Subject: New Pirani gauge head for our pumping stations

We build small pumping stations and need our own passive Pirani vacuum gauge head, one that senses pressure by the heat a warm wire loses to the gas. It must read from atmosphere (1000 mbar) down to 0.001 mbar. We need 2,000 a year at a works cost of about €110 each, lead included.

The head clamps to a KF10 port (ISO 2861) that points straight up, with a KF10/16 clamp. A cover sits 80 mm above the port's face, and the head may be 150 mm long at most. Keep it under 400 g with its lead, and its gas volume under 80 cm3. The envelope sees full vacuum and up to 2 bar absolute, and must leak less than 1e-8 mbar l/s of helium. Gases are neither corrosive nor flammable, but carry dust. A technician must be able to clean the head on site with hand tools, without breaking a permanent seal.

Our controller stands up to 1.5 m away. Its socket takes a 7-pin, 270 degree plug to IEC 60130-9. It supplies up to 0.2 A, raises the drive until two sense lines are equal, and holds a -5 V reference. It expects 3432 mV at atmosphere and 64 mV pumped out; both must be adjustable from outside with a screwdriver.

Rooms run from 5 to 50 °C, and the reading at atmosphere should stay within 10% over that range. People lean on these things: allow 100 N on the head's free end and a 30 N tug on the lead. The lead's direction must be adjustable at installation.

Our works makes vacuum fittings. It has no brazing or sealing furnace, and two people assemble everything by hand.

The designer's answer:

**A wide tube under a low cover**

Conduction gives a good signal at low pressure, but above about 100 mbar it hardly changes any more. From there to atmosphere the reading must come from convection, which needs a wide tube lying level with the hot wire along its axis.

The obvious layout puts the flange on the end of the tube. On a port that points up, the tube then stands upright, and even the bare tube I end up with, 92.5 mm long, is taller than the 80 mm under the cover. So the port goes on the side and the tube lies flat.

Gas volume caps the bore. With 89.5 mm between the end plates, a 35 mm bore holds π/4 × 35² × 89.5 = 86 cm³, which is too much. A 31 mm bore holds 67.6 cm³, and under 70 with the port passage. It leaves 15 mm from wire to wall.

The tube is 304 stainless, 35 mm outside with a 2 mm wall. Pressure hardly matters: 1 bar either way gives a hoop stress of 0.1 × 15.5 / 2 = 0.8 MPa. The wall is there for the seats and the neck cut into it. A 3 mm wall would add about 80 g, which the mass limit can't spare.

**The wire and what holds it**

I use 0.025 mm gold-plated tungsten. A straight wire over the 68 mm between the welds would be only about 7 ohm cold, and it would need a separate spring to stay taut. Wound as a 0.42 mm coil of 150 turns, the same span holds 201 mm of wire and 21.8 ohm. The coil is 60 mm long when free and is stretched to 72 mm, tails included, so it is its own spring at roughly 10 mN.

One tail is spot welded to a feedthrough pin. The other goes to the end of a 2 mm nickel rod that runs beside the coil, 7 mm from it face to face. The rod is bent to an L, so its end face meets the tail just beside the axis. A second support at the far end would steady the rod, at the cost of another part in the vacuum. I leave the rod as a cantilever for now, so its shock limit is still open.

The controller's two sense lines suit a bridge. The filament sits under 10 ohm; the other side is 499 ohm over 549 ohm plus a Pt1000 glued to the tube's end plate. Balance comes at 10 × (549 + 1078) / 499 = 32.6 ohm, which the filament reaches at about 130 °C in a 20 °C room. At atmosphere the drive is 5.3 V, so the filament arm takes 5.3 / 42.6 = 0.124 A, inside the 0.2 A supply. The Pt1000 raises the set resistance by 3.85 / 1627 = 0.24% a kelvin, so the wire runs hotter in a warm room.

**Closing the envelope without a furnace**

Every seal that we make for good is a laser weld: flange, end disc, header and feedthrough. Both end plates are laser cut from 1.5 mm sheet to the same 31.7 mm outline, and the header has one extra hole. Each drops into a 31.8 mm seat and lands by its edge on an open cone, so a weld through the full thickness leaves no crevice to trap gas. A plain disc of this size, simply supported, sees about 14 MPa at 1 bar.

For the wires I considered a PTFE gland, which is cheap, but it creeps and then leaks. A bought glass-to-metal feedthrough costs more and needs only a weld.

The flange is turned in two chuckings, so that face, recess and circlip groove come from one setting. A sintered bronze filter, 11.9 × 2 mm, sits in its 12 mm bore between a shoulder and a circlip. The standard's 14 mm neck would leave a 1 mm wall there, so I make it 16 mm, which the clamp still clears. The foot is 14 mm outside and 10 mm inside, with a wall as thick as the tube's, and is coped to the tube with a ball mill.

The 100 N hand acts up to 93 mm from the port's axis. On the foot's ring that is 9300 / 199 = 47 MPa. The tube wall flexes under the foot, and I estimate about 130 MPa at the weld, against a yield of 205.

**A housing that turns**

The bridge board, trimmers and lead belong in a housing at the tube's open end. A turned aluminium housing would need no mould, but at 2,000 a year it would take machine time on every head. The €110 aim decides for two ABS mouldings, a collar and a cap. The price is heat: no baking above 70 °C with the housing on.

Screws into the tube would fix the angle and cut into a vacuum wall. Instead the collar has a split lug and pinches a turned neck 16 mm long, so the lead can leave at any angle. The bore needs 0.6 degrees of draft a side. The neck is turned steeper, at 1.1 degrees, so the collar grips near its lug and isn't spread at the end of its slit. A shallow bead clicks into a groove before the M2.5 screw is tightened.

The 32 mm board stands on three posts. Two trimmers sit under 6 mm holes in the cap, marked by one sunk tick for atmosphere and two for vacuum. The first divides the drive; the second adds an offset from the -5 V reference. The lead is squeezed by 1 mm between a moulded saddle and an acetal plate, so a tug goes into the collar and not into the solder. That plate is laser cut, which saves a third mould. One screw into a brass pillar holds the cap.

**Assembly**

1. A mandrel through port and flange lines them up for tacking. Flange and end disc are welded on, then the body is passivated and cleaned while one end is open.
2. In the open, the feedthrough is welded into the header, the rod to its outer pin, and the stretched filament to the other pin and the rod.
3. This element slides in, the header is welded, and the head is tested with helium.
4. Filter and circlip go in. The Pt1000 is glued on and the pins are wired.
5. The pillar is screwed to the collar from inside. The wires' plug is passed through the collar's window, and the collar is pushed on and clamped.
6. The board, with its lead already soldered, is plugged in and screwed down. The cord grip and cap follow.

**Against the brief**

- Range, 1000 to 0.001 mbar: to be tested.
- KF10 port and clamp: met, with the ISO 2861 sizes except for the 16 mm neck, which the clamp clears, as it also takes the 20 mm neck of KF16.
- Height, 80 mm: met, at 34 + 19.75 = 54 mm plus a few for the centring ring, with lug and lead turned sideways. Turned up, the lug adds about 7 mm, but the lead then has little room to bend, so under the cover it should leave sideways.
- Length, 150 mm: met, at 76.5 + 32 + 25.5 = 134 mm.
- Mass, 400 g: met, at 360 g with the lead.
- Gas volume, 80 cm³: met, under 70.
- Full vacuum and 2 bar absolute: met for tube and plates by the stresses above, even if the header's hole doubles its 14 MPa to 28, against a yield of 205; the welds and the clamped KF joint are to be tested.
- Leak, 1e-8 mbar l/s: to be tested on every head. The feedthrough is bought to 1e-9.
- Cleaning on site: met for the filter only. Its pores are no finer than the 0.05 mm gap round it, so finer dust gets into the tube, whose inside can't be wiped. Either a rinse through the port must be proved safe for the coil, or the filter and its fit must be made finer. To clean the filter, unclamp the head, take out one circlip, then wash and dry it. Both trimmers must be reset afterwards.
- Controller: plug and supply current met. The 2 m lead covers the 1.5 m. The 3432 and 64 mV settings are to be tested; both are reached with the cap on.
- Atmosphere reading within 10% from 5 to 50 °C: I estimate -6 to +2%, to be tested.
- Hand load, 100 N: the steel has margin by estimate, at 130 MPa of 205, but the foot's weld, the collar's 16 mm socket and the clamped KF joint are to be tested.
- Tug, 30 N: to be tested. I estimate that the collar's clamp on the tube holds at least 135 N at 50 °C, before the ABS creeps. The cord grip's hold on the jacket isn't worked out, so the test must cover both.
- Lead direction: met, by slackening one screw. The tube's wires have a single loop of slack for this.
- €110 at 2,000 a year: not costed. Parts, moulds and the hand time of our two people must be added up before release. The moulded housing, the shared plate outline and the laser-cut cord grip help to keep the cost down.

Two other weak spots remain. The zero in vacuum drifts by an estimated 14 mV of drive in a 50 °C room, about 9 mV at the output against its 64 mV, and must be trimmed out. And the unsteadied rod sees about 1 MPa at its root for each g, so a hard drop can bend it. It needs the second support, which isn't in the model yet, or an agreed drop limit.

design.py (build123d, millimetres) builds the pieces and their assembly, and ends with product, the parts list, where each made piece names the folder of its shop programs. Its other words: bodies: what moves as one, the first standing still; joins: how the copies of a body hold; joints: a tree, each at 0 in the pose drawn; after: joints that move first; holds_by: the pair that keeps a setting, or hand, or load; flexible: thin and springy; cables: drawn only; order: each copy with the way it comes from, and how far; show: about six seconds of the product at work; stands: false if it is held, hung or bolted down; mounted: what a wall, door or bench holds; along: threaded on before the wire is fixed; part_of: the larger machine; yearly: how many are made in a year; spec: the ratings, loads, sizes and flows of such a product; harnesses: wires and cables with their ends, holds and runs, cut to length; tolerances: datums, sizes and fits that matter, by piece.

FILE: design.py
"""Convection Pirani gauge head: a welded tube with a KF10 port, a hot filament on its axis, and the bridge in a clamped-on housing."""
import math

from build123d import *


# Body tube: z = 0 at the closed end, the port toward +x
TUBE_D, TUBE_SHOWN, BEVEL_L, BEVEL_DEEP = 35, 76.5, 1.8, 0.6
TUBE_BORE, TUBE_HELD = 31, 16
TUBE_L = TUBE_SHOWN + TUBE_HELD
PORT_AT, PORT_HEIGHT = 41, 34
SEAT_D, DISC_T, WELD_PLAY = 31.8, 1.5, 0.1  # each end plate lands by its edge on an open cone, so its weld leaves no crevice
DISC_D = SEAT_D - WELD_PLAY
CLAMP_D, CLAMP_TAPER = 34, 1.1  # turned steeper than the collar's bore, which grips under its lug and isn't spread at the slit's end
CATCH_FROM, CATCH_TO, CATCH_DEEP, CATCH_LEAD, CATCH_ARC, CATCH_PLAY = 2, 5, 0.25, 0.7, 90, 0.1  # the collar's bead and its groove
EDGE = 0.3

# Flange, ISO 2861 KF10, on a neck stouter than the standard's 14 that a KF10/16 clamp still clears: z = 0 on the sealing face
KF_D, KF_RIM, KF_TAPER, KF_RECESS, KF_DEEP, KF_BORE = 30, 3, 15, 12.2, 2.5, 10
NECK_D, RING_D, RING_FROM, RING_TO, RING_SLOPE = 16, 18, 11, 15, 1.2
KF_BACK = KF_RIM + (KF_D - NECK_D) / 2 * math.tan(math.radians(KF_TAPER))
FOOT_D, FLANGE_L = 14, 18.5  # as turned; the foot is then coped to the tube, and its wall is as thick as the tube's
CLIP_SEAT_D, GROOVE_AT, GROOVE_D, GROOVE_W = 12, 3.3, 12.5, 1.1  # bore and groove of DIN 472 12 x 1
FILTER_D, FILTER_T = 11.9, 2  # the gap round it is no wider than its pores
GRAIN_D, GRAINS, GRAIN_FIELD, GRAIN_TURN = 0.48, 220, 9.8, 137.5
FILTER_SEAT = GROOVE_AT + GROOVE_W + FILTER_T
CLIP_T, CLIP_BORE, CLIP_OFFSET, EYE_D, EYE_HOLE, EYE_R, EYE_ANGLE, CLIP_TURN = 1, 9.8, 0.3, 2.9, 1.7, 4.1, 26, 30
CLIP_GAP = 18  # degrees between its ends, so that it closes far enough to pass the bore

# Header plate with its glass-to-metal feedthrough: z = 0 at the tube's open end, +z toward the air
EYELET_D, EYELET_L, EYELET_HOLE, LIP_D, LIP_T, GLASS_D = 13, 4, 13.2, 15, 0.5, 10
EYELET_AT = -DISC_T - LIP_T
PIN_D, PIN_L, PIN_OUT, PIN_GAP = 2, 16, 6, 5
PIN_TIP = PIN_OUT - PIN_L
SENSOR, SENSOR_AT = (8, 4, 2.5), (-4, 9.5)
FORK, LOOP_R, LOOP_AT, LOOP_L = (10.5, 4, 1.3), 11, 4.5, 90  # where the tube's four wires meet, and their loop of slack

# Sensing element
FILAMENT_WIRE, FILAMENT_SPAN, FILAMENT_LAP, FILAMENT_TAIL = 0.025, 68, 2, 4
FILAMENT_D, FILAMENT_TURNS = 0.42, 150  # 201 mm of wire between the welds, 21.8 ohm cold; a helix of 16 wire diameters at most
FILAMENT_L, FILAMENT_FREE = FILAMENT_SPAN + 2 * FILAMENT_LAP, 60  # stretched to 10 mN, it rings at 140 Hz and moves 0.016 for each g
EYELET_X = -(FILAMENT_D + PIN_D + PIN_GAP) / 2  # the filament lies on the tube's axis, against the outer side of the first pin
PINS_X = [EYELET_X + side * PIN_GAP / 2 for side in (1, -1)]
ROD_X, ROD_LAP, ROD_BEND = PINS_X[1] - PIN_D, 5, 3
ROD_L, ROD_TIP = ROD_LAP + FILAMENT_SPAN + PIN_D / 2, -ROD_X - FILAMENT_D / 2
FILAMENT_OHMS, SENSOR_OHMS, DRIVE_VOLTS = 32.6, 1078, 5.3  # the filament at 130 C, the Pt1000 at 20 C, the drive at atmosphere

# Housing: z = 0 at the collar's mouth, lug and lead toward +y
MOUTH_D, WAIST_D, WAIST_AT, JOINT_D, COLLAR_L, END_D, CAP_L = 38.2, 39.5, 19, 38.6, 32, 35.8, 25.5
HOUSING_ROLL, SEAM = 17, 0.15  # the seam is a ridge at the waist and a groove at the joint
LUG_L, LUG_REACH, LUG_HOLE, LUG_SCREW_Y, LUG_SCREW_Z = 8, 26, 2.7, 23, 3.2
LUG_W, LUG_ROOT, LUG_FOOT = 11, 19.8, (11, 15.2)  # each ear runs out into the wall by a gusset
SLIT_W, SLIT_L, HEEL_GAP, HEEL_L = 2.5, 18.5, 1, 1.2  # the screw takes 0.08 Nm over its lock nut's running torque; heels at the tips keep the ears from folding
WASHER_D, WASHER_T = 6, 0.5
TRIM_HOLE, TRIM_R = 6, 11
TICK, TICK_DEEP, TICK_PITCH, TICK_Y = (1, 4), 0.4, 2.2, 6.5  # one tick marks the atmosphere trimmer, which is set first, and two the vacuum trimmer
WALL, BULKHEAD_T, DRAFT, FIT = 1.8, 2, 0.6, 0.3
SPIGOT_L, SPIGOT_WALL, SPIGOT_GAP = 3, 1.2, 20
WELL_D, WELL_DEEP, M3_HOLE, WAVE_T = 8.5, 3.5, 3.4, 0.5
PILLAR_AF, PILLAR_L, SOCKET_D, SOCKET_L = 5.5, 20, 8.6, 1.5
POST_D, PILOT_D, PILOT_L, POST_CORE = 4.6, 1.75, 6.5, 2.4
POSTS = [(10, 7), (-10, 7), (10, -7.5)]
WINDOW, WINDOW_AT = (12, 7, 2), (-1, -10.5)  # it passes the tube's plug, right under its socket
BOARD_D, BOARD_T, BOARD_AT, BOARD_BORE, SCREW_HOLE = 32, 1.6, 47, 7.2, 2.6
LEAD_PADS, PAD_PITCH = (0, -5.5), 2.2
TRIMMER, TRIMMER_OFFSET, ROTOR_D, ROTOR_L = (7, 6.6, 4.7), -0.3, 3, 2

# Lead
LEAD_D, LEAD_AT, LEAD_L = 6, 38, 2000
GROMMET_D, GROMMET_LIP, GROMMET_GROOVE, GROMMET_Y, NOTCH_W, TONGUE_L = 10, 1, 2.5, 17.8, 8, 3.5
GRIP_Y, GRIP_SPAN, GRIP_W, GRIP_T, GRIP_BITE, JACKET_PAST = 12, 11.6, 6, 3, 1, 3.5
GRIP_AT = LEAD_AT + (LEAD_D - GRIP_BITE) / 2
GRIP_POSTS = [(side * GRIP_SPAN / 2, GRIP_Y) for side in (1, -1)]

# Plug, IEC 60130-9, seven pins over 270 degrees: z = 0 at the mouth
SHELL_D, SHELL_BORE, SHELL_L, BARREL_D, BARREL_L, FLUTES = 13.2, 12.1, 10, 15, 27, 20
CONTACT_D, CONTACT_L, CONTACT_BACK, INSERT_AT = 1.5, 20, 1.5, 9
CONTACTS = PolarLocations(3.5, 7, -45, 270, endpoint=True).locations
BOOT_D, BOOT_TIP, BOOT_L = 11, 8.5, 19
PLUG_L = SHELL_L + BARREL_L + BOOT_L

UP = (Align.CENTER, Align.CENTER, Align.MIN)
SLOPE, CLAMP_SLOPE = math.tan(math.radians(DRAFT)), math.tan(math.radians(CLAMP_TAPER))

# Round outlines as (radius, z)
CLAMP_R, CATCH_R, END_R = [CLAMP_D / 2 - z * SLOPE for z in (0, CATCH_TO, TUBE_HELD)]
CATCH = [(CLAMP_R, CATCH_FROM), (CATCH_R - CATCH_DEEP, CATCH_FROM + CATCH_LEAD), (CATCH_R - CATCH_DEEP, CATCH_TO - CATCH_DEEP), (CATCH_R, CATCH_TO)]
CLAMP_CONE = [(CLAMP_R - z * CLAMP_SLOPE, z) for z in (0, CATCH_FROM - EDGE, CATCH_TO + CATCH_PLAY, TUBE_HELD - CATCH_LEAD)]
TUBE_NECK = [(TUBE_D / 2, 0), *CLAMP_CONE[:2], *[(r - CATCH_PLAY, z) for r, z in CATCH[1:3]], *CLAMP_CONE[2:], (END_R - EDGE, TUBE_HELD)]
WELD_SEAT = [(SEAT_D / 2, 0), (SEAT_D / 2, DISC_T - WELD_PLAY / 2), (TUBE_BORE / 2, DISC_T + (DISC_D - TUBE_BORE) / 2)]
FLANGE_OUTSIDE = [
    (FOOT_D / 2, -FLANGE_L), (FOOT_D / 2, -RING_TO), (RING_D / 2 - EDGE, -RING_TO), (RING_D / 2, EDGE - RING_TO), (RING_D / 2, -RING_FROM),
    (NECK_D / 2, RING_SLOPE - RING_FROM), (NECK_D / 2, -KF_BACK), (KF_D / 2, -KF_RIM)]
CAP_OUTSIDE = [
    (JOINT_D / 2, 0), (END_D / 2, CAP_L - EDGE), (END_D / 2 - EDGE, CAP_L), (WELL_D / 2 + FIT, CAP_L), (WELL_D / 2, CAP_L - WELL_DEEP)]


def revolved(outline):
    with BuildPart() as body:
        with BuildSketch(Plane.XZ):
            Polygon(*outline, align=None)
        revolve(axis=Axis.Z)
    return body.part


def ring(outside, bore, length):
    with BuildPart() as body:
        with BuildSketch():
            Circle(outside / 2)
            if bore:
                Circle(bore / 2, mode=Mode.SUBTRACT)
        extrude(amount=length)
    return body.part


def make_body_tube():
    with BuildPart() as tube:
        add(revolved([(TUBE_D / 2 - BEVEL_DEEP, 0), (TUBE_D / 2, BEVEL_L), *[(r, TUBE_SHOWN + z) for r, z in TUBE_NECK],
                      *[(r, TUBE_L - z) for r, z in WELD_SEAT], *WELD_SEAT[::-1]]))
        with BuildSketch(Plane.YZ), Locations((0, PORT_AT)):  # one mandrel through port and flange holds them in line for tacking
            Circle(KF_BORE / 2)
        extrude(amount=TUBE_D, mode=Mode.SUBTRACT)
    return tube.part


def make_end_disc():
    return ring(DISC_D, 0, DISC_T)


def make_flange():
    with BuildPart() as flange:
        add(revolved([(KF_BORE / 2, -FLANGE_L), *FLANGE_OUTSIDE, (KF_D / 2, 0), (KF_BORE / 2, 0)]))
        CounterBoreHole(CLIP_SEAT_D / 2, KF_RECESS / 2, KF_DEEP, FILTER_SEAT)
        chamfer(flange.edges().group_by(Axis.Z)[-1], EDGE / 2)
        with Locations((0, 0, -GROOVE_AT - GROOVE_W)):
            Cylinder(GROOVE_D / 2, GROOVE_W, align=UP, mode=Mode.SUBTRACT)
        with Locations((0, 0, -PORT_HEIGHT)):
            Cylinder(TUBE_D / 2, KF_D, rotation=(0, 90, 0), mode=Mode.SUBTRACT)
    return flange.part


def make_filter():
    with BuildPart() as disc:
        Cylinder(FILTER_D / 2, FILTER_T, align=UP)
        with Locations((0, 0, FILTER_T)):
            Hole(GRAIN_FIELD / 2 + GRAIN_D, 0.6 * GRAIN_D)
        with Locations(*[Rot(0, 0, GRAIN_TURN * k) * Pos(GRAIN_FIELD / 2 * math.sqrt((k + 0.5) / GRAINS), 0, FILTER_T - GRAIN_D / 2) for k in range(GRAINS)]):
            Sphere(GRAIN_D / 2)
    return disc.part


def make_circlip():
    with BuildPart() as clip:
        with BuildSketch():
            eyes = PolarLocations(EYE_R, 2, -90 - EYE_ANGLE, 2 * EYE_ANGLE, endpoint=True).local_locations
            Circle(GROOVE_D / 2)
            with Locations((0, -CLIP_OFFSET)):
                Circle(CLIP_BORE / 2, mode=Mode.SUBTRACT)
            with Locations(*eyes):
                Circle(EYE_D / 2)
                Rectangle(EYE_D / 2, EYE_D, align=(Align.MIN, Align.CENTER))
                Circle(EYE_HOLE / 2, mode=Mode.SUBTRACT)
            Triangle(A=CLIP_GAP, b=GROOVE_D, c=GROOVE_D, align=(Align.CENTER, Align.MAX), mode=Mode.SUBTRACT)
        extrude(amount=CLIP_T)
    return clip.part


def make_header():
    with BuildPart() as header:
        add(make_end_disc())
        with Locations((EYELET_X, 0)):
            Hole(EYELET_HOLE / 2)
    return header.part


def make_feedthrough():
    with BuildPart() as eyelet:
        Cylinder(LIP_D / 2, LIP_T, align=UP)
        Cylinder(EYELET_D / 2, EYELET_L, align=UP)
        Hole(GLASS_D / 2)
    return eyelet.part


def make_insulator():
    with BuildPart() as glass:
        Cylinder(GLASS_D / 2, EYELET_L, align=UP)
        with PolarLocations(PIN_GAP / 2, 2):
            Hole(PIN_D / 2)
    return glass.part


def make_support_rod():
    with BuildPart() as rod:
        with BuildLine(Plane.XZ):
            FilletPolyline((0, 0), (0, -ROD_L), (ROD_TIP, -ROD_L), radius=ROD_BEND)
        with BuildSketch():
            Circle(PIN_D / 2)
        sweep()
    return rod.part


def make_filament():
    """An open coil of gold-plated wire with a straight tail at each end; the turns are drawn as the sleeve that they fill"""
    with BuildPart() as filament:
        add(ring(FILAMENT_D, FILAMENT_D - 2 * FILAMENT_WIRE, FILAMENT_L))
        with BuildSketch(Plane.XY, Plane.XY.offset(FILAMENT_L - FILAMENT_TAIL)):
            Circle(FILAMENT_D)
            Rectangle(FILAMENT_D, FILAMENT_WIRE, align=(Align.MAX, Align.CENTER), mode=Mode.SUBTRACT)
        extrude(amount=FILAMENT_TAIL, mode=Mode.SUBTRACT)
    return filament.part


def make_compensator():
    with BuildPart() as sensor:
        Box(*SENSOR, align=UP)
    return sensor.part


def slit():
    with BuildPart() as blade:
        with BuildSketch(Plane.XZ) as outline:
            Trapezoid(SLIT_W, SLIT_L, 90 - DRAFT, align=(Align.CENTER, Align.MIN))
            fillet(outline.vertices().group_by(Axis.Y)[-1], 0.4 * SLIT_W)
        extrude(amount=-WAIST_D)
    return blade.part


def make_collar():
    floor, spigot = COLLAR_L - BULKHEAD_T, (JOINT_D - FIT) / 2 - WALL
    lean = (JOINT_D - END_D) / 2 / CAP_L
    with BuildPart() as collar:
        add(revolved([(0, 0), (MOUTH_D / 2 - EDGE, 0), (MOUTH_D / 2, EDGE), (WAIST_D / 2 - SEAM, WAIST_AT - SEAM), (WAIST_D / 2, WAIST_AT),
                      (WAIST_D / 2 - SEAM, WAIST_AT + SEAM), (JOINT_D / 2, COLLAR_L - SEAM), (JOINT_D / 2 - SEAM, COLLAR_L), (0, COLLAR_L)]))
        # pinch lug
        with BuildSketch():
            Polygon((0, 0), LUG_FOOT, (LUG_W / 2, LUG_ROOT), (LUG_W / 2, LUG_REACH), (0, LUG_REACH), align=None)
            mirror(about=Plane.YZ)
        extrude(amount=LUG_L)
        # bore, and the bead on both sides of the slit that the screw holds down in the tube's groove
        add(revolved([(0, 0), (CLAMP_R + SEAM, 0), (CLAMP_R - EDGE * SLOPE, EDGE), (CLAMP_R - floor * SLOPE, floor), (0, floor)]), mode=Mode.SUBTRACT)
        fillet(collar.edges().filter_by_position(Axis.Z, floor, floor), WALL / 2)
        with BuildSketch(Plane.YZ.rotated((0, 0, -CATCH_ARC / 2))):
            Polygon(*CATCH, (CLAMP_R, CATCH_TO), align=None)
        revolve(axis=Axis.Z, revolution_arc=CATCH_ARC)
        add(slit(), mode=Mode.SUBTRACT)
        with BuildSketch(Plane.XZ.offset(-LUG_REACH)):  # heels
            Rectangle(LUG_W, LUG_L, align=(Align.CENTER, Align.MIN))
            Trapezoid(HEEL_GAP + 2 * LUG_L * SLOPE, LUG_L, 90 - DRAFT, align=(Align.CENTER, Align.MIN), mode=Mode.SUBTRACT)
        extrude(amount=HEEL_L)
        with Locations((0, LUG_SCREW_Y, LUG_SCREW_Z)):
            Cylinder(LUG_HOLE / 2, LUG_W, rotation=(0, 90, 0), mode=Mode.SUBTRACT)
        # spigot for the cap, and the tongue that keys it and closes its notch
        with BuildPart(Plane.XY.offset(COLLAR_L)):
            add(revolved([(spigot - SPIGOT_WALL, 0), (spigot, 0), (spigot - lean * SPIGOT_L, SPIGOT_L), (spigot - SPIGOT_WALL + SLOPE * SPIGOT_L, SPIGOT_L)]))
            Box(SPIGOT_GAP, WAIST_D, SPIGOT_L, align=(Align.CENTER, Align.MIN, Align.MIN), mode=Mode.SUBTRACT)
        with BuildPart(Plane.XY.offset(COLLAR_L - SEAM)):
            add(revolved([(spigot, 0), (JOINT_D / 2, 0), (JOINT_D / 2 - lean * TONGUE_L, TONGUE_L), (spigot + SLOPE * TONGUE_L, TONGUE_L)]))
            Box(NOTCH_W - FIT, WAIST_D, TONGUE_L, align=(Align.CENTER, Align.MIN, Align.MIN), mode=Mode.INTERSECT)
        with Locations((0, GROMMET_Y, LEAD_AT)):
            Cylinder(NOTCH_W / 2, 2 * WALL, rotation=(90, 0, 0), mode=Mode.SUBTRACT)
        # saddle under the lead, posts for the board and the cord grip
        with BuildSketch(Plane.XY.offset(COLLAR_L)), Locations((0, GRIP_Y)):
            Rectangle(GRIP_SPAN, WALL)
        extrude(amount=LEAD_AT - LEAD_D / 4 - COLLAR_L, taper=DRAFT)
        with Locations((0, GRIP_Y, LEAD_AT + GRIP_BITE / 2)):
            Cylinder(LEAD_D / 2, WALL, rotation=(90, 0, 0), mode=Mode.SUBTRACT)
        for places, top in ((POSTS, BOARD_AT), (GRIP_POSTS, GRIP_AT)):
            step = top - PILOT_L
            post = revolved([(0, COLLAR_L), (POST_D / 2 + (top - COLLAR_L) * SLOPE, COLLAR_L), (POST_D / 2, top), (0, top)])
            core = revolved([(0, floor), (POST_CORE / 2 + (step - floor) * SLOPE, floor), (POST_CORE / 2, step),
                             (PILOT_D / 2 - PILOT_L * SLOPE, step), (PILOT_D / 2, top), (0, top)])
            with Locations(*places):
                add(post)
                add(core, mode=Mode.SUBTRACT)
        # socket that keeps the pillar from turning, window for the plug
        with BuildSketch(Plane.XY.offset(COLLAR_L)):
            Circle(SOCKET_D / 2)
            RegularPolygon((PILLAR_AF + FIT) / 2, 6, major_radius=False, rotation=30, mode=Mode.SUBTRACT)
        extrude(amount=SOCKET_L)
        with BuildSketch(Plane.XY.offset(floor)):
            Circle(M3_HOLE / 2)
            with Locations(WINDOW_AT):
                RectangleRounded(*WINDOW)
        extrude(amount=BULKHEAD_T, mode=Mode.SUBTRACT)
    return collar.part


def ticks():
    with BuildPart() as marks:
        with BuildSketch(Plane.XY.offset(CAP_L)):
            for count, x in enumerate((-TRIM_R, TRIM_R), 1):
                with Locations((x, TICK_Y)), GridLocations(TICK_PITCH, 0, count, 1):
                    Rectangle(*TICK)
        extrude(amount=-TICK_DEEP)
    return marks.part


def make_cap():
    roof, well, notch = CAP_L - WALL, WELL_D / 2 + WALL, LEAD_AT - COLLAR_L
    with BuildPart() as cap:
        add(revolved([*CAP_OUTSIDE, (M3_HOLE / 2, CAP_L - WELL_DEEP), (M3_HOLE / 2, PILLAR_L), (well, PILLAR_L), (well + FIT, roof),
                      (END_D / 2 - WALL, roof), (JOINT_D / 2 - WALL, 0)]))
        fillet(cap.edges().filter_by_position(Axis.Z, roof, roof), WALL / 3)
        with Locations((0, 0, CAP_L)), PolarLocations(TRIM_R, 2):
            Hole(TRIM_HOLE / 2, 2 * WALL)
        add(ticks(), mode=Mode.SUBTRACT)
        with BuildSketch(Plane.XZ):  # notch for the grommet
            Trapezoid(NOTCH_W + 2 * notch * SLOPE, notch, 90 - DRAFT, align=(Align.CENTER, Align.MIN))
            with Locations((0, notch)):
                Circle(NOTCH_W / 2)
        extrude(amount=-WAIST_D, mode=Mode.SUBTRACT)
    return cap.part


def make_board():
    with BuildPart() as board:
        add(ring(BOARD_D, BOARD_BORE, BOARD_T))
        with Locations(*POSTS):
            Hole(SCREW_HOLE / 2)
        with BuildSketch(), Locations((0, GRIP_Y - GRIP_W / 2 - FIT)):  # the cord grip and its screws pass this bay
            RectangleRounded(GRIP_SPAN + GRIP_W + 2 * FIT, BOARD_D, GRIP_W / 2 + FIT, align=(Align.CENTER, Align.MIN))
        extrude(amount=BOARD_T, mode=Mode.SUBTRACT)
        fillet(board.edges().filter_by(Axis.Z).group_by(Axis.Y)[-1], BOARD_T / 4)
    return board.part


def make_cord_grip():
    with BuildPart() as grip:
        with BuildSketch():
            SlotCenterToCenter(GRIP_SPAN, GRIP_W)
            with PolarLocations(GRIP_SPAN / 2, 2):
                Circle(SCREW_HOLE / 2, mode=Mode.SUBTRACT)
        extrude(amount=GRIP_T)
    return grip.part


def make_grommet():
    with BuildPart() as grommet:
        with Locations(*[(0, 0, side * (GROMMET_GROOVE + GROMMET_LIP) / 2) for side in (1, -1)]):
            Cylinder(GROMMET_D / 2, GROMMET_LIP)
        fillet(grommet.edges().filter_by(GeomType.CIRCLE), EDGE)
        Cylinder(NOTCH_W / 2, GROMMET_GROOVE)
        Hole(LEAD_D / 2)
    return grommet.part


def make_trimmer():
    with BuildPart() as trimmer:
        with Locations((TRIMMER_OFFSET, 0)):
            Box(*TRIMMER, align=UP)
        with Locations((0, 0, TRIMMER[2])):
            Hole(ROTOR_D / 2, ROTOR_L)
    return trimmer.part


def make_trimmer_rotor():
    with BuildPart() as rotor:
        Cylinder(ROTOR_D / 2, ROTOR_L, align=UP)
        with Locations((0, 0, ROTOR_L)):
            Box(0.8 * ROTOR_D, 0.2 * ROTOR_D, ROTOR_L, mode=Mode.SUBTRACT)
    return rotor.part


def make_hexagon(across, bore, length, crown=0):
    with BuildPart() as hexagon:
        Cylinder(0.59 * across, length, align=UP)
        chamfer(hexagon.edges().filter_by(GeomType.CIRCLE), 0.08 * across)
        with BuildSketch():
            RegularPolygon(across / 2, 6, major_radius=False, rotation=30)
        extrude(amount=length, mode=Mode.INTERSECT)
        if crown:  # a lock nut's nylon insert
            with Locations((0, 0, length)):
                Cone(0.47 * across, 0.4 * across, crown, align=UP)
        Hole(bore / 2)
    return hexagon.part


def make_screw(d, length, head_d, head_h, cross=True):
    with BuildPart() as screw:
        Cylinder(head_d / 2, head_h, align=UP)
        fillet(screw.edges().sort_by(Axis.Z)[-1], 0.55 * head_h)
        with Locations((0, 0, -length)):
            Cylinder(d / 2, length, align=UP)
        with BuildSketch(Plane.XY.offset(head_h)), PolarLocations(0, 2 if cross else 3, 0, 180):
            SlotOverall(0.95 * d, 0.25 * d if cross else 0.4 * d)
        extrude(amount=-0.6 * head_h, mode=Mode.SUBTRACT)
    return screw.part


def make_plug_shell():
    with BuildPart() as shell:
        with Locations((0, 0, SHELL_L)):
            Cylinder(BARREL_D / 2, BARREL_L, align=UP)
        chamfer(shell.edges().filter_by(GeomType.CIRCLE), 1.5 * EDGE)
        with Locations((0, 0, SHELL_L + BARREL_L / 2)), PolarLocations(BARREL_D / 2, FLUTES):
            Cylinder(EDGE, BARREL_L, align=UP, mode=Mode.SUBTRACT)
        Cylinder(SHELL_D / 2, SHELL_L, align=UP)
        Hole(SHELL_BORE / 2)
        with Locations((0, EDGE - SHELL_BORE / 2)):  # key
            Cylinder(CONTACT_D / 2, INSERT_AT, align=UP)
    return shell.part


def make_plug_insert():
    with BuildPart() as insert:
        Cylinder(SHELL_BORE / 2, SHELL_L + BARREL_L - INSERT_AT, align=UP)
        with Locations(*CONTACTS):
            Hole(CONTACT_D / 2, CONTACT_BACK + CONTACT_L - INSERT_AT)
    return insert.part


def make_plug_contact():
    with BuildPart() as contact:
        Cylinder(CONTACT_D / 2, CONTACT_L, align=UP)
        fillet(contact.edges().sort_by(Axis.Z)[0], 0.45 * CONTACT_D)
    return contact.part


def make_plug_boot():
    with BuildPart() as boot:
        Cone(BOOT_D / 2, BOOT_TIP / 2, BOOT_L, align=UP)
        with Locations((0, 0, BOOT_L - 1)):
            Torus(BOOT_TIP / 2 - EDGE, 0.8)
        Hole(LEAD_D / 2)
    return boot.part


# Frames: the head lies along x with the collar's mouth at x = 0 and the flange up
AXIS_Z = WAIST_D / 2
AXIS = Pos(0, 0, AXIS_Z) * Rot(0, -90, 0)
TUBE, HEADER, HOUSING = AXIS * Pos(0, 0, -TUBE_SHOWN), AXIS * Pos(0, 0, TUBE_HELD), AXIS * Rot(0, 0, HOUSING_ROLL)
PORT = Pos(TUBE_SHOWN - PORT_AT, 0, AXIS_Z + PORT_HEIGHT)
LUG = HOUSING * Pos(0, LUG_SCREW_Y, LUG_SCREW_Z) * Rot(0, 90, 0)
NUT_SEAT = LUG * Pos(0, 0, -LUG_W / 2) * Rot(180, 0, 30)
PILLAR_SEAT, CAP_SEAT = HOUSING * Pos(0, 0, COLLAR_L - BULKHEAD_T) * Rot(180, 0, 0), HOUSING * Pos(0, 0, COLLAR_L + CAP_L - WELL_DEEP)
TRIMMERS = [HOUSING * Rot(0, 0, turn) * Pos(TRIM_R, 0, BOARD_AT + BOARD_T) for turn in (180, 0)]  # atmosphere, vacuum
PLUG = Pos(40, 240, BARREL_D / 2) * Rot(0, 0, 30) * Rot(0, -90, 0) * Pos(0, 0, -PLUG_L) * Rot(0, 0, -45)

LEAD_WAY = [
    (-27, 36, 6), (-13, 47, 3), (5, 61, 3), (22, 81, 4), (33, 99, 9), (37, 115, 15), (35, 132, 20), (22, 158, 20),
    (-3, 167, 19), (-22, 153, 19), (-19, 130, 20), (2, 120, 19), (23, 128, 17), (27, 156, 12), (9, 175, 12), (-14, 175, 12), (-28, 160, 11),
    (-26, 137, 13), (-8, 119, 13), (13, 115, 13), (33, 123, 10), (49, 145, 7), (45, 173, 5), (19, 193, 10), (-22, 193, 16), (-53, 173, 12),
    (-61, 143, 10), (-43, 116, 9), (-20, 104, 8), (3, 115, 6), (15, 149, 4), (4, 178, 6), (-25, 194, 10), (-61, 189, 4), (-82, 167, 5),
    (-83, 140, 9), (-73, 120, 9), (-55, 106, 5), (-30, 100, 3), (-5, 102, 3), (14, 114, 3), (29, 141, 3), (25, 173, 3), (-3, 199, 8),
    (-41, 195, 14), (-67, 165, 13), (-71, 130, 16), (-63, 114, 16), (-43, 96, 15), (-17, 85, 13), (8, 81, 12), (35, 89, 13), (52, 108, 13),
    (61, 136, 11), (51, 181, 3), (16, 213, 9), (-44, 218, 4), (-98, 186, 3), (-116, 144, 3), (-107, 123, 3), (-91, 118, 3), (-75, 126, 3),
    (-58, 145, 3), (-28, 181, 3), (5, 215, 3)]

if __name__ == "__main__":
    pin, trimmer, rotor, contact = ring(PIN_D, 0, PIN_L), make_trimmer(), make_trimmer_rotor(), make_plug_contact()
    m3_screw, wave_washer, tapping_screw = make_screw(3, 8, 5.6, 2.4), ring(7, 3.2, WAVE_T), make_screw(2.2, 9.5, 4.2, 1.8)
    assembly = Compound(children=[
        TUBE * make_body_tube(),  # Body tube-1
        TUBE * make_end_disc(),  # End disc-1
        PORT * make_flange(),  # Flange-1
        PORT * Pos(0, 0, -FILTER_SEAT) * make_filter(),  # Filter-1
        PORT * Pos(0, 0, FILTER_T - FILTER_SEAT) * Rot(0, 0, CLIP_TURN) * make_circlip(),  # Circlip-1
        HEADER * Pos(0, 0, -DISC_T) * make_header(),  # Header-1
        HEADER * Pos(EYELET_X, 0, EYELET_AT) * make_feedthrough(),  # Feedthrough-1
        HEADER * Pos(EYELET_X, 0, EYELET_AT) * make_insulator(),  # Insulator-1
        *[HEADER * Pos(x, 0, PIN_TIP) * pin for x in PINS_X],  # Pin
        HEADER * Pos(ROD_X, 0, PIN_TIP + ROD_LAP) * make_support_rod(),  # Support rod-1
        HEADER * Pos(0, 0, PIN_TIP + FILAMENT_LAP - FILAMENT_L) * make_filament(),  # Filament-1
        HEADER * Pos(*SENSOR_AT) * make_compensator(),  # Compensator-1
        HOUSING * make_collar(),  # Collar-1
        LUG * Pos(0, 0, LUG_W / 2) * make_screw(2.5, 16, 5, 2.1, cross=False),  # Lug screw-1
        NUT_SEAT * ring(WASHER_D, LUG_HOLE, WASHER_T),  # Lug washer-1
        NUT_SEAT * Pos(0, 0, WASHER_T) * make_hexagon(5, 2.5, 2.3, crown=1.2),  # Lug nut-1
        HOUSING * Pos(0, 0, COLLAR_L) * make_hexagon(PILLAR_AF, 3, PILLAR_L),  # Pillar-1
        *[seat * wave_washer for seat in (PILLAR_SEAT, CAP_SEAT)],  # Wave washer
        PILLAR_SEAT * Pos(0, 0, WAVE_T) * m3_screw,  # Pillar screw-1
        HOUSING * Pos(0, GROMMET_Y, LEAD_AT) * Rot(90, 0, 0) * make_grommet(),  # Grommet-1
        HOUSING * Pos(0, GRIP_Y, GRIP_AT) * make_cord_grip(),  # Cord grip-1
        *[HOUSING * Pos(x, y, GRIP_AT + GRIP_T) * tapping_screw for x, y in GRIP_POSTS],  # Grip screw
        HOUSING * Pos(0, 0, BOARD_AT) * make_board(),  # Board-1
        *[HOUSING * Pos(x, y, BOARD_AT + BOARD_T) * tapping_screw for x, y in POSTS],  # Board screw
        *[place * trimmer for place in TRIMMERS],  # Trimmer
        *[place * Pos(0, 0, TRIMMER[2] - ROTOR_L) * rotor for place in TRIMMERS],  # Trimmer rotor
        HOUSING * Pos(0, 0, COLLAR_L) * make_cap(),  # Cap-1
        CAP_SEAT * Pos(0, 0, WAVE_T) * m3_screw,  # Cap screw-1
        PLUG * make_plug_shell(),  # Plug shell-1
        PLUG * Pos(0, 0, INSERT_AT) * make_plug_insert(),  # Plug insert-1
        *[PLUG * place * Pos(0, 0, CONTACT_BACK) * contact for place in CONTACTS],  # Plug contact
        PLUG * Pos(0, 0, PLUG_L - BOOT_L) * make_plug_boot(),  # Plug boot-1
    ])


def at(frame, x=0, y=0, z=0):
    return list((frame * Pos(x, y, z)).position)


def way(frame, x=0, y=0, z=0):
    return list((frame * Pos(x, y, z)).position - frame.position)


def copies(name, count):
    return [f"{name}-{k + 1}" for k in range(count)]


def put(names, side, travel):
    return {"put": [names] if isinstance(names, str) else names, "from": side, "travel": travel}


def thread(male, d, pitch, start, end):
    return {"male": male, "d": d, "pitch": pitch, "from": [0, 0, start], "to": [0, 0, end]}


def drawing(*features):
    return {"general": "ISO 2768-mK", "features": list(features)}


def fit(d, z, size, **more):
    return {"at": [d / 2, 0, z], "size": size, **more}


LEFT, RIGHT, ABOVE = [-1, 0, 0], [1, 0, 0], [0, 0, 1]
STAINLESS, RED, ROOM_C = "stainless steel 304", "#cc1f2a plastic", [5, 50]
DIN_PLUG, CERMET = "DIN cable plug IEC 60130-9, 7 pins, 34 V 2 A", "cermet trimmer potentiometer 7 mm, 2k, 0.5 W"
HERMETIC = "weld-in glass-to-metal feedthrough 13 x 4, two pins 2 x 16, 500 V 5 A, leak under 1e-9 mbar l/s"
LEAD = Spline(tuple(at(HOUSING, 0, WAIST_D / 2, LEAD_AT)), *LEAD_WAY, tuple(at(PLUG, z=PLUG_L)), tangents=[way(HOUSING, y=1), way(PLUG, z=-1)], tangent_scalars=[1, 1])
LOOP = [at(HEADER * Rot(0, 0, -60 * k), LOOP_R, 0, LOOP_AT + 0.6 * k) for k in range(1, 7)]
# The controller raises DRIVE (0.2 A at most) until FILAMENT and BALANCE are equal, holds REF at -5 V, and reads OUT against the second GND
CORES = [("DRIVE", "red", 0.13), ("FILAMENT", "yellow", 0), ("OUT", "white", 0), ("GND", "black", 0.13), ("GND", "brown", 0), ("BALANCE", "green", 0), ("REF", "blue", 0.003)]

product = {
    "name": "Pirani vacuum gauge head",
    "yearly": 2000,
    "pieces": {
        "Body tube": {"folder": "body_tube", "material": STAINLESS, "finish": "matt stainless steel"},
        "End disc": {"folder": "end_disc", "material": STAINLESS, "finish": "matt stainless steel"},
        "Flange": {"folder": "flange", "material": STAINLESS, "finish": "stainless steel"},
        "Header": {"folder": "header", "material": STAINLESS, "finish": "stainless steel"},
        "Support rod": {"folder": "support_rod", "material": "nickel alloy 200", "finish": "nickel"},
        "Filament": {"folder": "filament", "material": "tungsten", "finish": "gold"},  # the wire is plated before it is coiled
        "Collar": {"folder": "collar", "material": "ABS", "finish": RED},
        "Cap": {"folder": "cap", "material": "ABS", "finish": RED},
        "Cord grip": {"folder": "cord_grip", "material": "acetal (POM)", "finish": "white plastic"},
        "Board": {"folder": "board", "material": "FR4", "finish": "green plastic"},
        "Filter": {"bought": "porous sintered filter disc 11.9 x 2", "material": "sintered bronze", "finish": "copper", "grams": 1.2},  # bare phosphor bronze, grains right through
        "Circlip": {"bought": "stainless bore circlip 12 x 1, groove 12.5 x 1.1", "material": "stainless spring steel 301", "finish": "dark grey steel", "grams": 0.4, "flexible": True},
        "Feedthrough": {"bought": HERMETIC, "material": "stainless steel 304L", "finish": "stainless steel", "grams": 1.9},
        "Insulator": {"bought": HERMETIC, "material": "glass", "finish": "clear", "grams": 0.7},
        "Pin": {"bought": HERMETIC, "material": "nickel alloy 52", "finish": "nickel", "grams": 0.4},
        "Compensator": {"bought": "Pt1000 surface sensor IEC 60751 class B, potted, 8 x 4 x 2.5, with PTFE leads", "material": "ceramic", "finish": "white plastic", "grams": 0.3},
        "Lug screw": {"bought": "pan head screw ISO 14583 M2.5x16", "material": "steel", "finish": "zinc steel", "grams": 0.8, "threads": [thread(True, 2.5, 0.45, 0, -16)]},
        "Lug washer": {"bought": "ISO7089 M2.5"},
        "Lug nut": {"bought": "nylon-insert lock nut M2.5, 3.5 high", "material": "steel", "finish": "zinc steel", "grams": 0.3, "threads": [thread(False, 2.5, 0.45, 0, 3.5)]},
        "Pillar": {"bought": "hexagon standoff M3 x 20, female-female, 5.5 across flats, brass", "material": "brass", "finish": "brass", "grams": 3.5,
                   "threads": [thread(False, 3, 0.5, end, PILLAR_L / 2) for end in (0, PILLAR_L)]},
        "Pillar screw": {"bought": "ISO7045 M3x8"},
        "Cap screw": {"bought": "ISO7045 M3x8"},
        "Wave washer": {"bought": "DIN137 M3"},
        "Grip screw": {"bought": "TAPPING 2.2x9.5"},
        "Board screw": {"bought": "TAPPING 2.2x9.5"},
        "Grommet": {"bought": "rubber grommet for an 8 mm hole, 8 x 6, 2.5 mm panel", "material": "rubber", "finish": "black rubber", "grams": 0.2, "flexible": True},
        "Trimmer": {"bought": CERMET, "material": "PBT", "finish": "blue plastic", "grams": 0.4},
        "Trimmer rotor": {"bought": CERMET, "material": "PBT", "finish": "white plastic", "grams": 0.02},
        "Plug shell": {"bought": DIN_PLUG, "material": "zinc", "finish": "nickel", "grams": 15},
        "Plug insert": {"bought": DIN_PLUG, "material": "PBT", "finish": "black plastic", "grams": 3},
        "Plug contact": {"bought": DIN_PLUG, "material": "brass", "finish": "nickel", "grams": 0.28},
        "Plug boot": {"bought": DIN_PLUG, "material": "rubber", "finish": "black rubber", "grams": 1},
    },
    "bodies": {"head": [], "atmosphere rotor": ["Trimmer rotor-1"], "vacuum rotor": ["Trimmer rotor-2"]},
    "joins": [
        *[[name, "Body tube-1", "weld"] for name in ("Flange-1", "End disc-1", "Header-1")],  # by laser from outside, right through, under argon; no beads drawn
        ["Feedthrough-1", "Header-1", "weld"],  # by laser round its lip, on the vacuum side
        *[[name, "Insulator-1", "press"] for name in ("Feedthrough-1", *copies("Pin", 2))],  # as sold: a compression seal, the eyelet shrunk on the fused glass
        ["Support rod-1", "Pin-2", "weld"], ["Filament-1", "Pin-1", "weld"], ["Filament-1", "Support rod-1", "weld"],  # resistance spot welds
        ["Circlip-1", "Flange-1", "snap"],
        ["Compensator-1", "Header-1", "glue"],
        ["Collar-1", "Body tube-1", "clamp"], ["Collar-1", "Body tube-1", "snap"],  # the bead clicks in while the screw is slack
        *[[name, "Board-1", "solder"] for name in copies("Trimmer", 2)],  # by three legs through the board
        *[[name, "Plug insert-1", "press"] for name in copies("Plug contact", 7)],  # as sold
    ],
    "joints": [{"name": name, "type": "hinge", "on": "head", "moves": f"{name} rotor", "at": at(TRIMMERS[k]), "axis": LEFT, "range": [-135, 135],
                "holds_by": [f"Trimmer-{k + 1}", f"Trimmer rotor-{k + 1}"]} for k, name in enumerate(("atmosphere", "vacuum"))],
    "order": [
        {"put": ["Body tube-1"]}, put("Flange-1", ABOVE, 20), put("End disc-1", RIGHT, 20),  # passivated and cleaned now, while one end is open
        {"group": "element", "steps": [{"put": ["Header-1"]}, put(["Feedthrough-1", "Insulator-1", *copies("Pin", 2)], RIGHT, 20),
                                       put("Support rod-1", [0, 0, -1], 20), put("Filament-1", ABOVE, 20)]},
        put("@element", LEFT, 100), put("Filter-1", ABOVE, 20), put("Circlip-1", ABOVE, 20), put("Compensator-1", LEFT, 20),
        {"group": "housing", "steps": [{"put": ["Collar-1"]}, put("Pillar-1", LEFT, 30), put("Wave washer-1", RIGHT, 45), put("Pillar screw-1", RIGHT, 45)]},
        put("@housing", LEFT, 40), put("Lug screw-1", way(LUG, z=1), 20), *[put(name, way(LUG, z=-1), 10) for name in ("Lug washer-1", "Lug nut-1")],
        {"group": "bridge", "steps": [{"put": ["Board-1"]}, *[put([f"Trimmer-{k}", f"Trimmer rotor-{k}"], LEFT, 10) for k in (1, 2)],
                                      put(["Plug shell-1", "Plug insert-1", "Plug boot-1", *copies("Plug contact", 7)], ABOVE, 30),
                                      put("Grommet-1", way(HOUSING, y=1), 20)]},  # the lead is soldered to the loose board
        put("@bridge", LEFT, 20), put(copies("Board screw", 3), LEFT, 20), put("Cord grip-1", LEFT, 20), put(copies("Grip screw", 2), LEFT, 25),
        put("Cap-1", LEFT, 40), put("Wave washer-2", LEFT, 20), put("Cap screw-1", LEFT, 20),
    ],
    "harnesses": [
        {"name": "Tube wires", "after": "@housing",  # one loop of slack: the plug is passed and mated in the open, and the housing may be turned on the tube
         "ends": {**{name: {"on": f"Pin-{k + 1}", "by": "solder", "at": at(HEADER, PINS_X[k], PIN_D / 2, LOOP_AT), "out": way(HEADER, y=1), "after": "Compensator-1"}
                     for k, name in enumerate(("feed", "return"))},
                  "sensor": {"on": "Compensator-1", "by": "lead", "at": at(HEADER * Pos(*SENSOR_AT), SENSOR[0] / 2, 0, SENSOR[2] / 2), "out": way(HEADER, x=1),
                             "row": way(HEADER, y=1), "pitch": 1.2},
                  "board": {"board": "Board-1", "ref": "J2"}},
         "holds": {"fork": {"by": "glue", "on": "Header-1", "at": at(HEADER, *FORK), "along": way(HEADER, 1, -2), "after": "Compensator-1"}},
         "runs": [["feed", 16, "fork"], ["return", 22, "fork"], ["sensor", 13, "fork"],
                  {"via": ["fork", LOOP_L, *LOOP, at(HOUSING, *WINDOW_AT, COLLAR_L), "board"], "cover": "twisted"}],
         "wires": [["FILAMENT", "feed.1", "board.1", "AWG28 PTFE yellow", 0.13], ["GND", "return.1", "board.2", "AWG28 PTFE black", 0.13],
                   ["COMP", "sensor.1", "board.3", "AWG28 PTFE white", 0.003], ["BALANCE", "sensor.2", "board.4", "AWG28 PTFE red", 0.003]]},
        {"name": "Lead", "after": "Grommet-1",
         "ends": {"board": {"board": "Board-1", "ref": "J1", "out": RIGHT},
                  "jacket": {"by": "strip", "at": at(HOUSING, 0, GRIP_Y - JACKET_PAST, LEAD_AT), "along": way(HOUSING, y=1)},
                  "plug": {"on": "Plug shell-1", "drawn": "Plug boot-1", "by": "DIN 7", "at": at(PLUG, z=PLUG_L), "out": way(PLUG, z=1)}},
         "holds": {"grip": {"by": "Cord grip-1", "at": at(HOUSING, 0, GRIP_Y, LEAD_AT), "along": way(HOUSING, y=1), "after": "Cord grip-1"}},
         "runs": [["board", 26, "jacket"], {"via": ["jacket", JACKET_PAST, "grip"], "dressed": True},  # the jacket's end is laid straight under the grip
                  {"via": ["grip", LEAD_L, *[list(LEAD @ (k / 240)) for k in range(240)], "plug"], "dressed": True}],
         "wires": [[net, f"board.{k + 1}", f"jacket.{k + 1}", f"0.14 mm2 {colour}", amps] for k, (net, colour, amps) in enumerate(CORES)],
         "cables": [{"kind": "7x0.14 screened cable black", "d": LEAD_D, "from": "jacket", "to": "plug", "amps": 0.13}]},  # the seven cores go on, pin for pin, to the plug's solder cups and the screen to its shell
    ],
    "show": [{"move": {"atmosphere": 120}, "seconds": 1.5}, {"move": {"vacuum": -120}, "seconds": 1.5},
             {"move": {"atmosphere": -30}, "seconds": 1.5}, {"move": {"vacuum": 30}, "seconds": 1.5}],
    "tolerances": {"Flange": drawing({"at": [(KF_D + KF_RECESS) / 4, 0, 0], "place": 0.05, "ra": 0.8}, fit(KF_RECESS, -KF_DEEP / 2, "H8", ra=0.8),
                                     fit(GROOVE_D, -GROOVE_AT - GROOVE_W / 2, "H11"), fit(CLIP_SEAT_D, FILTER_T / 2 - FILTER_SEAT, "H8")),
                   "Body tube": drawing(*[fit(SEAT_D, z, "H9") for z in (DISC_T / 2, TUBE_L - DISC_T / 2)], fit(CLAMP_D - TUBE_HELD * CLAMP_SLOPE, TUBE_L - TUBE_HELD / 2, "js9")),
                   **{name: drawing(fit(DISC_D, DISC_T / 2, "js11")) for name in ("End disc", "Header")},
                   "Collar": drawing(fit(CLAMP_R + END_R, TUBE_HELD / 2, [-0.2, 0]))},  # no play at the mouth, so the screw's force goes into grip
    "stands": False, "mounted": ["Flange-1"], "part_of": "vacuum system",
    "spec": {"mates": [["Flange-1", "KF10 flange", at(PORT), ABOVE]],
             "vacuum": ["Body tube-1", "End disc-1", "Flange-1", "Header-1", "Feedthrough-1"], "mbar": 0.001, "bar": 1,  # 2 bar absolute
             "bake_c": 70, "range_c": ROOM_C, "celsius": ROOM_C, "ambient": ROOM_C[1],
             "wetted": ["Body tube-1", "End disc-1", "Flange-1", "Header-1", "Filter-1", "Circlip-1", "Feedthrough-1", "Insulator-1", "Pin-1", "Pin-2", "Support rod-1", "Filament-1"],
             "volts": DRIVE_VOLTS, "watts": 0.7, "grams": 360, "hot": {"Filament-1": 154},  # the mass includes the lead; the filament runs at 130 C in a room of 20
             "loads": [{"in": "Body tube-1", "bar": 1}, {"on": "Cord grip-1", "newtons": 30, "way": way(HOUSING, y=1)},  # a tug on the lead
                       {"on": "Cap-1", "newtons": 100, "way": [0, 0, -1]}],  # a hand leaning on the housing
             "flows": [{"of": "air", "bar": 1, "in": at(PORT, z=-1), "out": at(PORT, z=TUBE_BORE / 4 - PORT_HEIGHT)}]},  # a dead end: gas leaves as it came
}
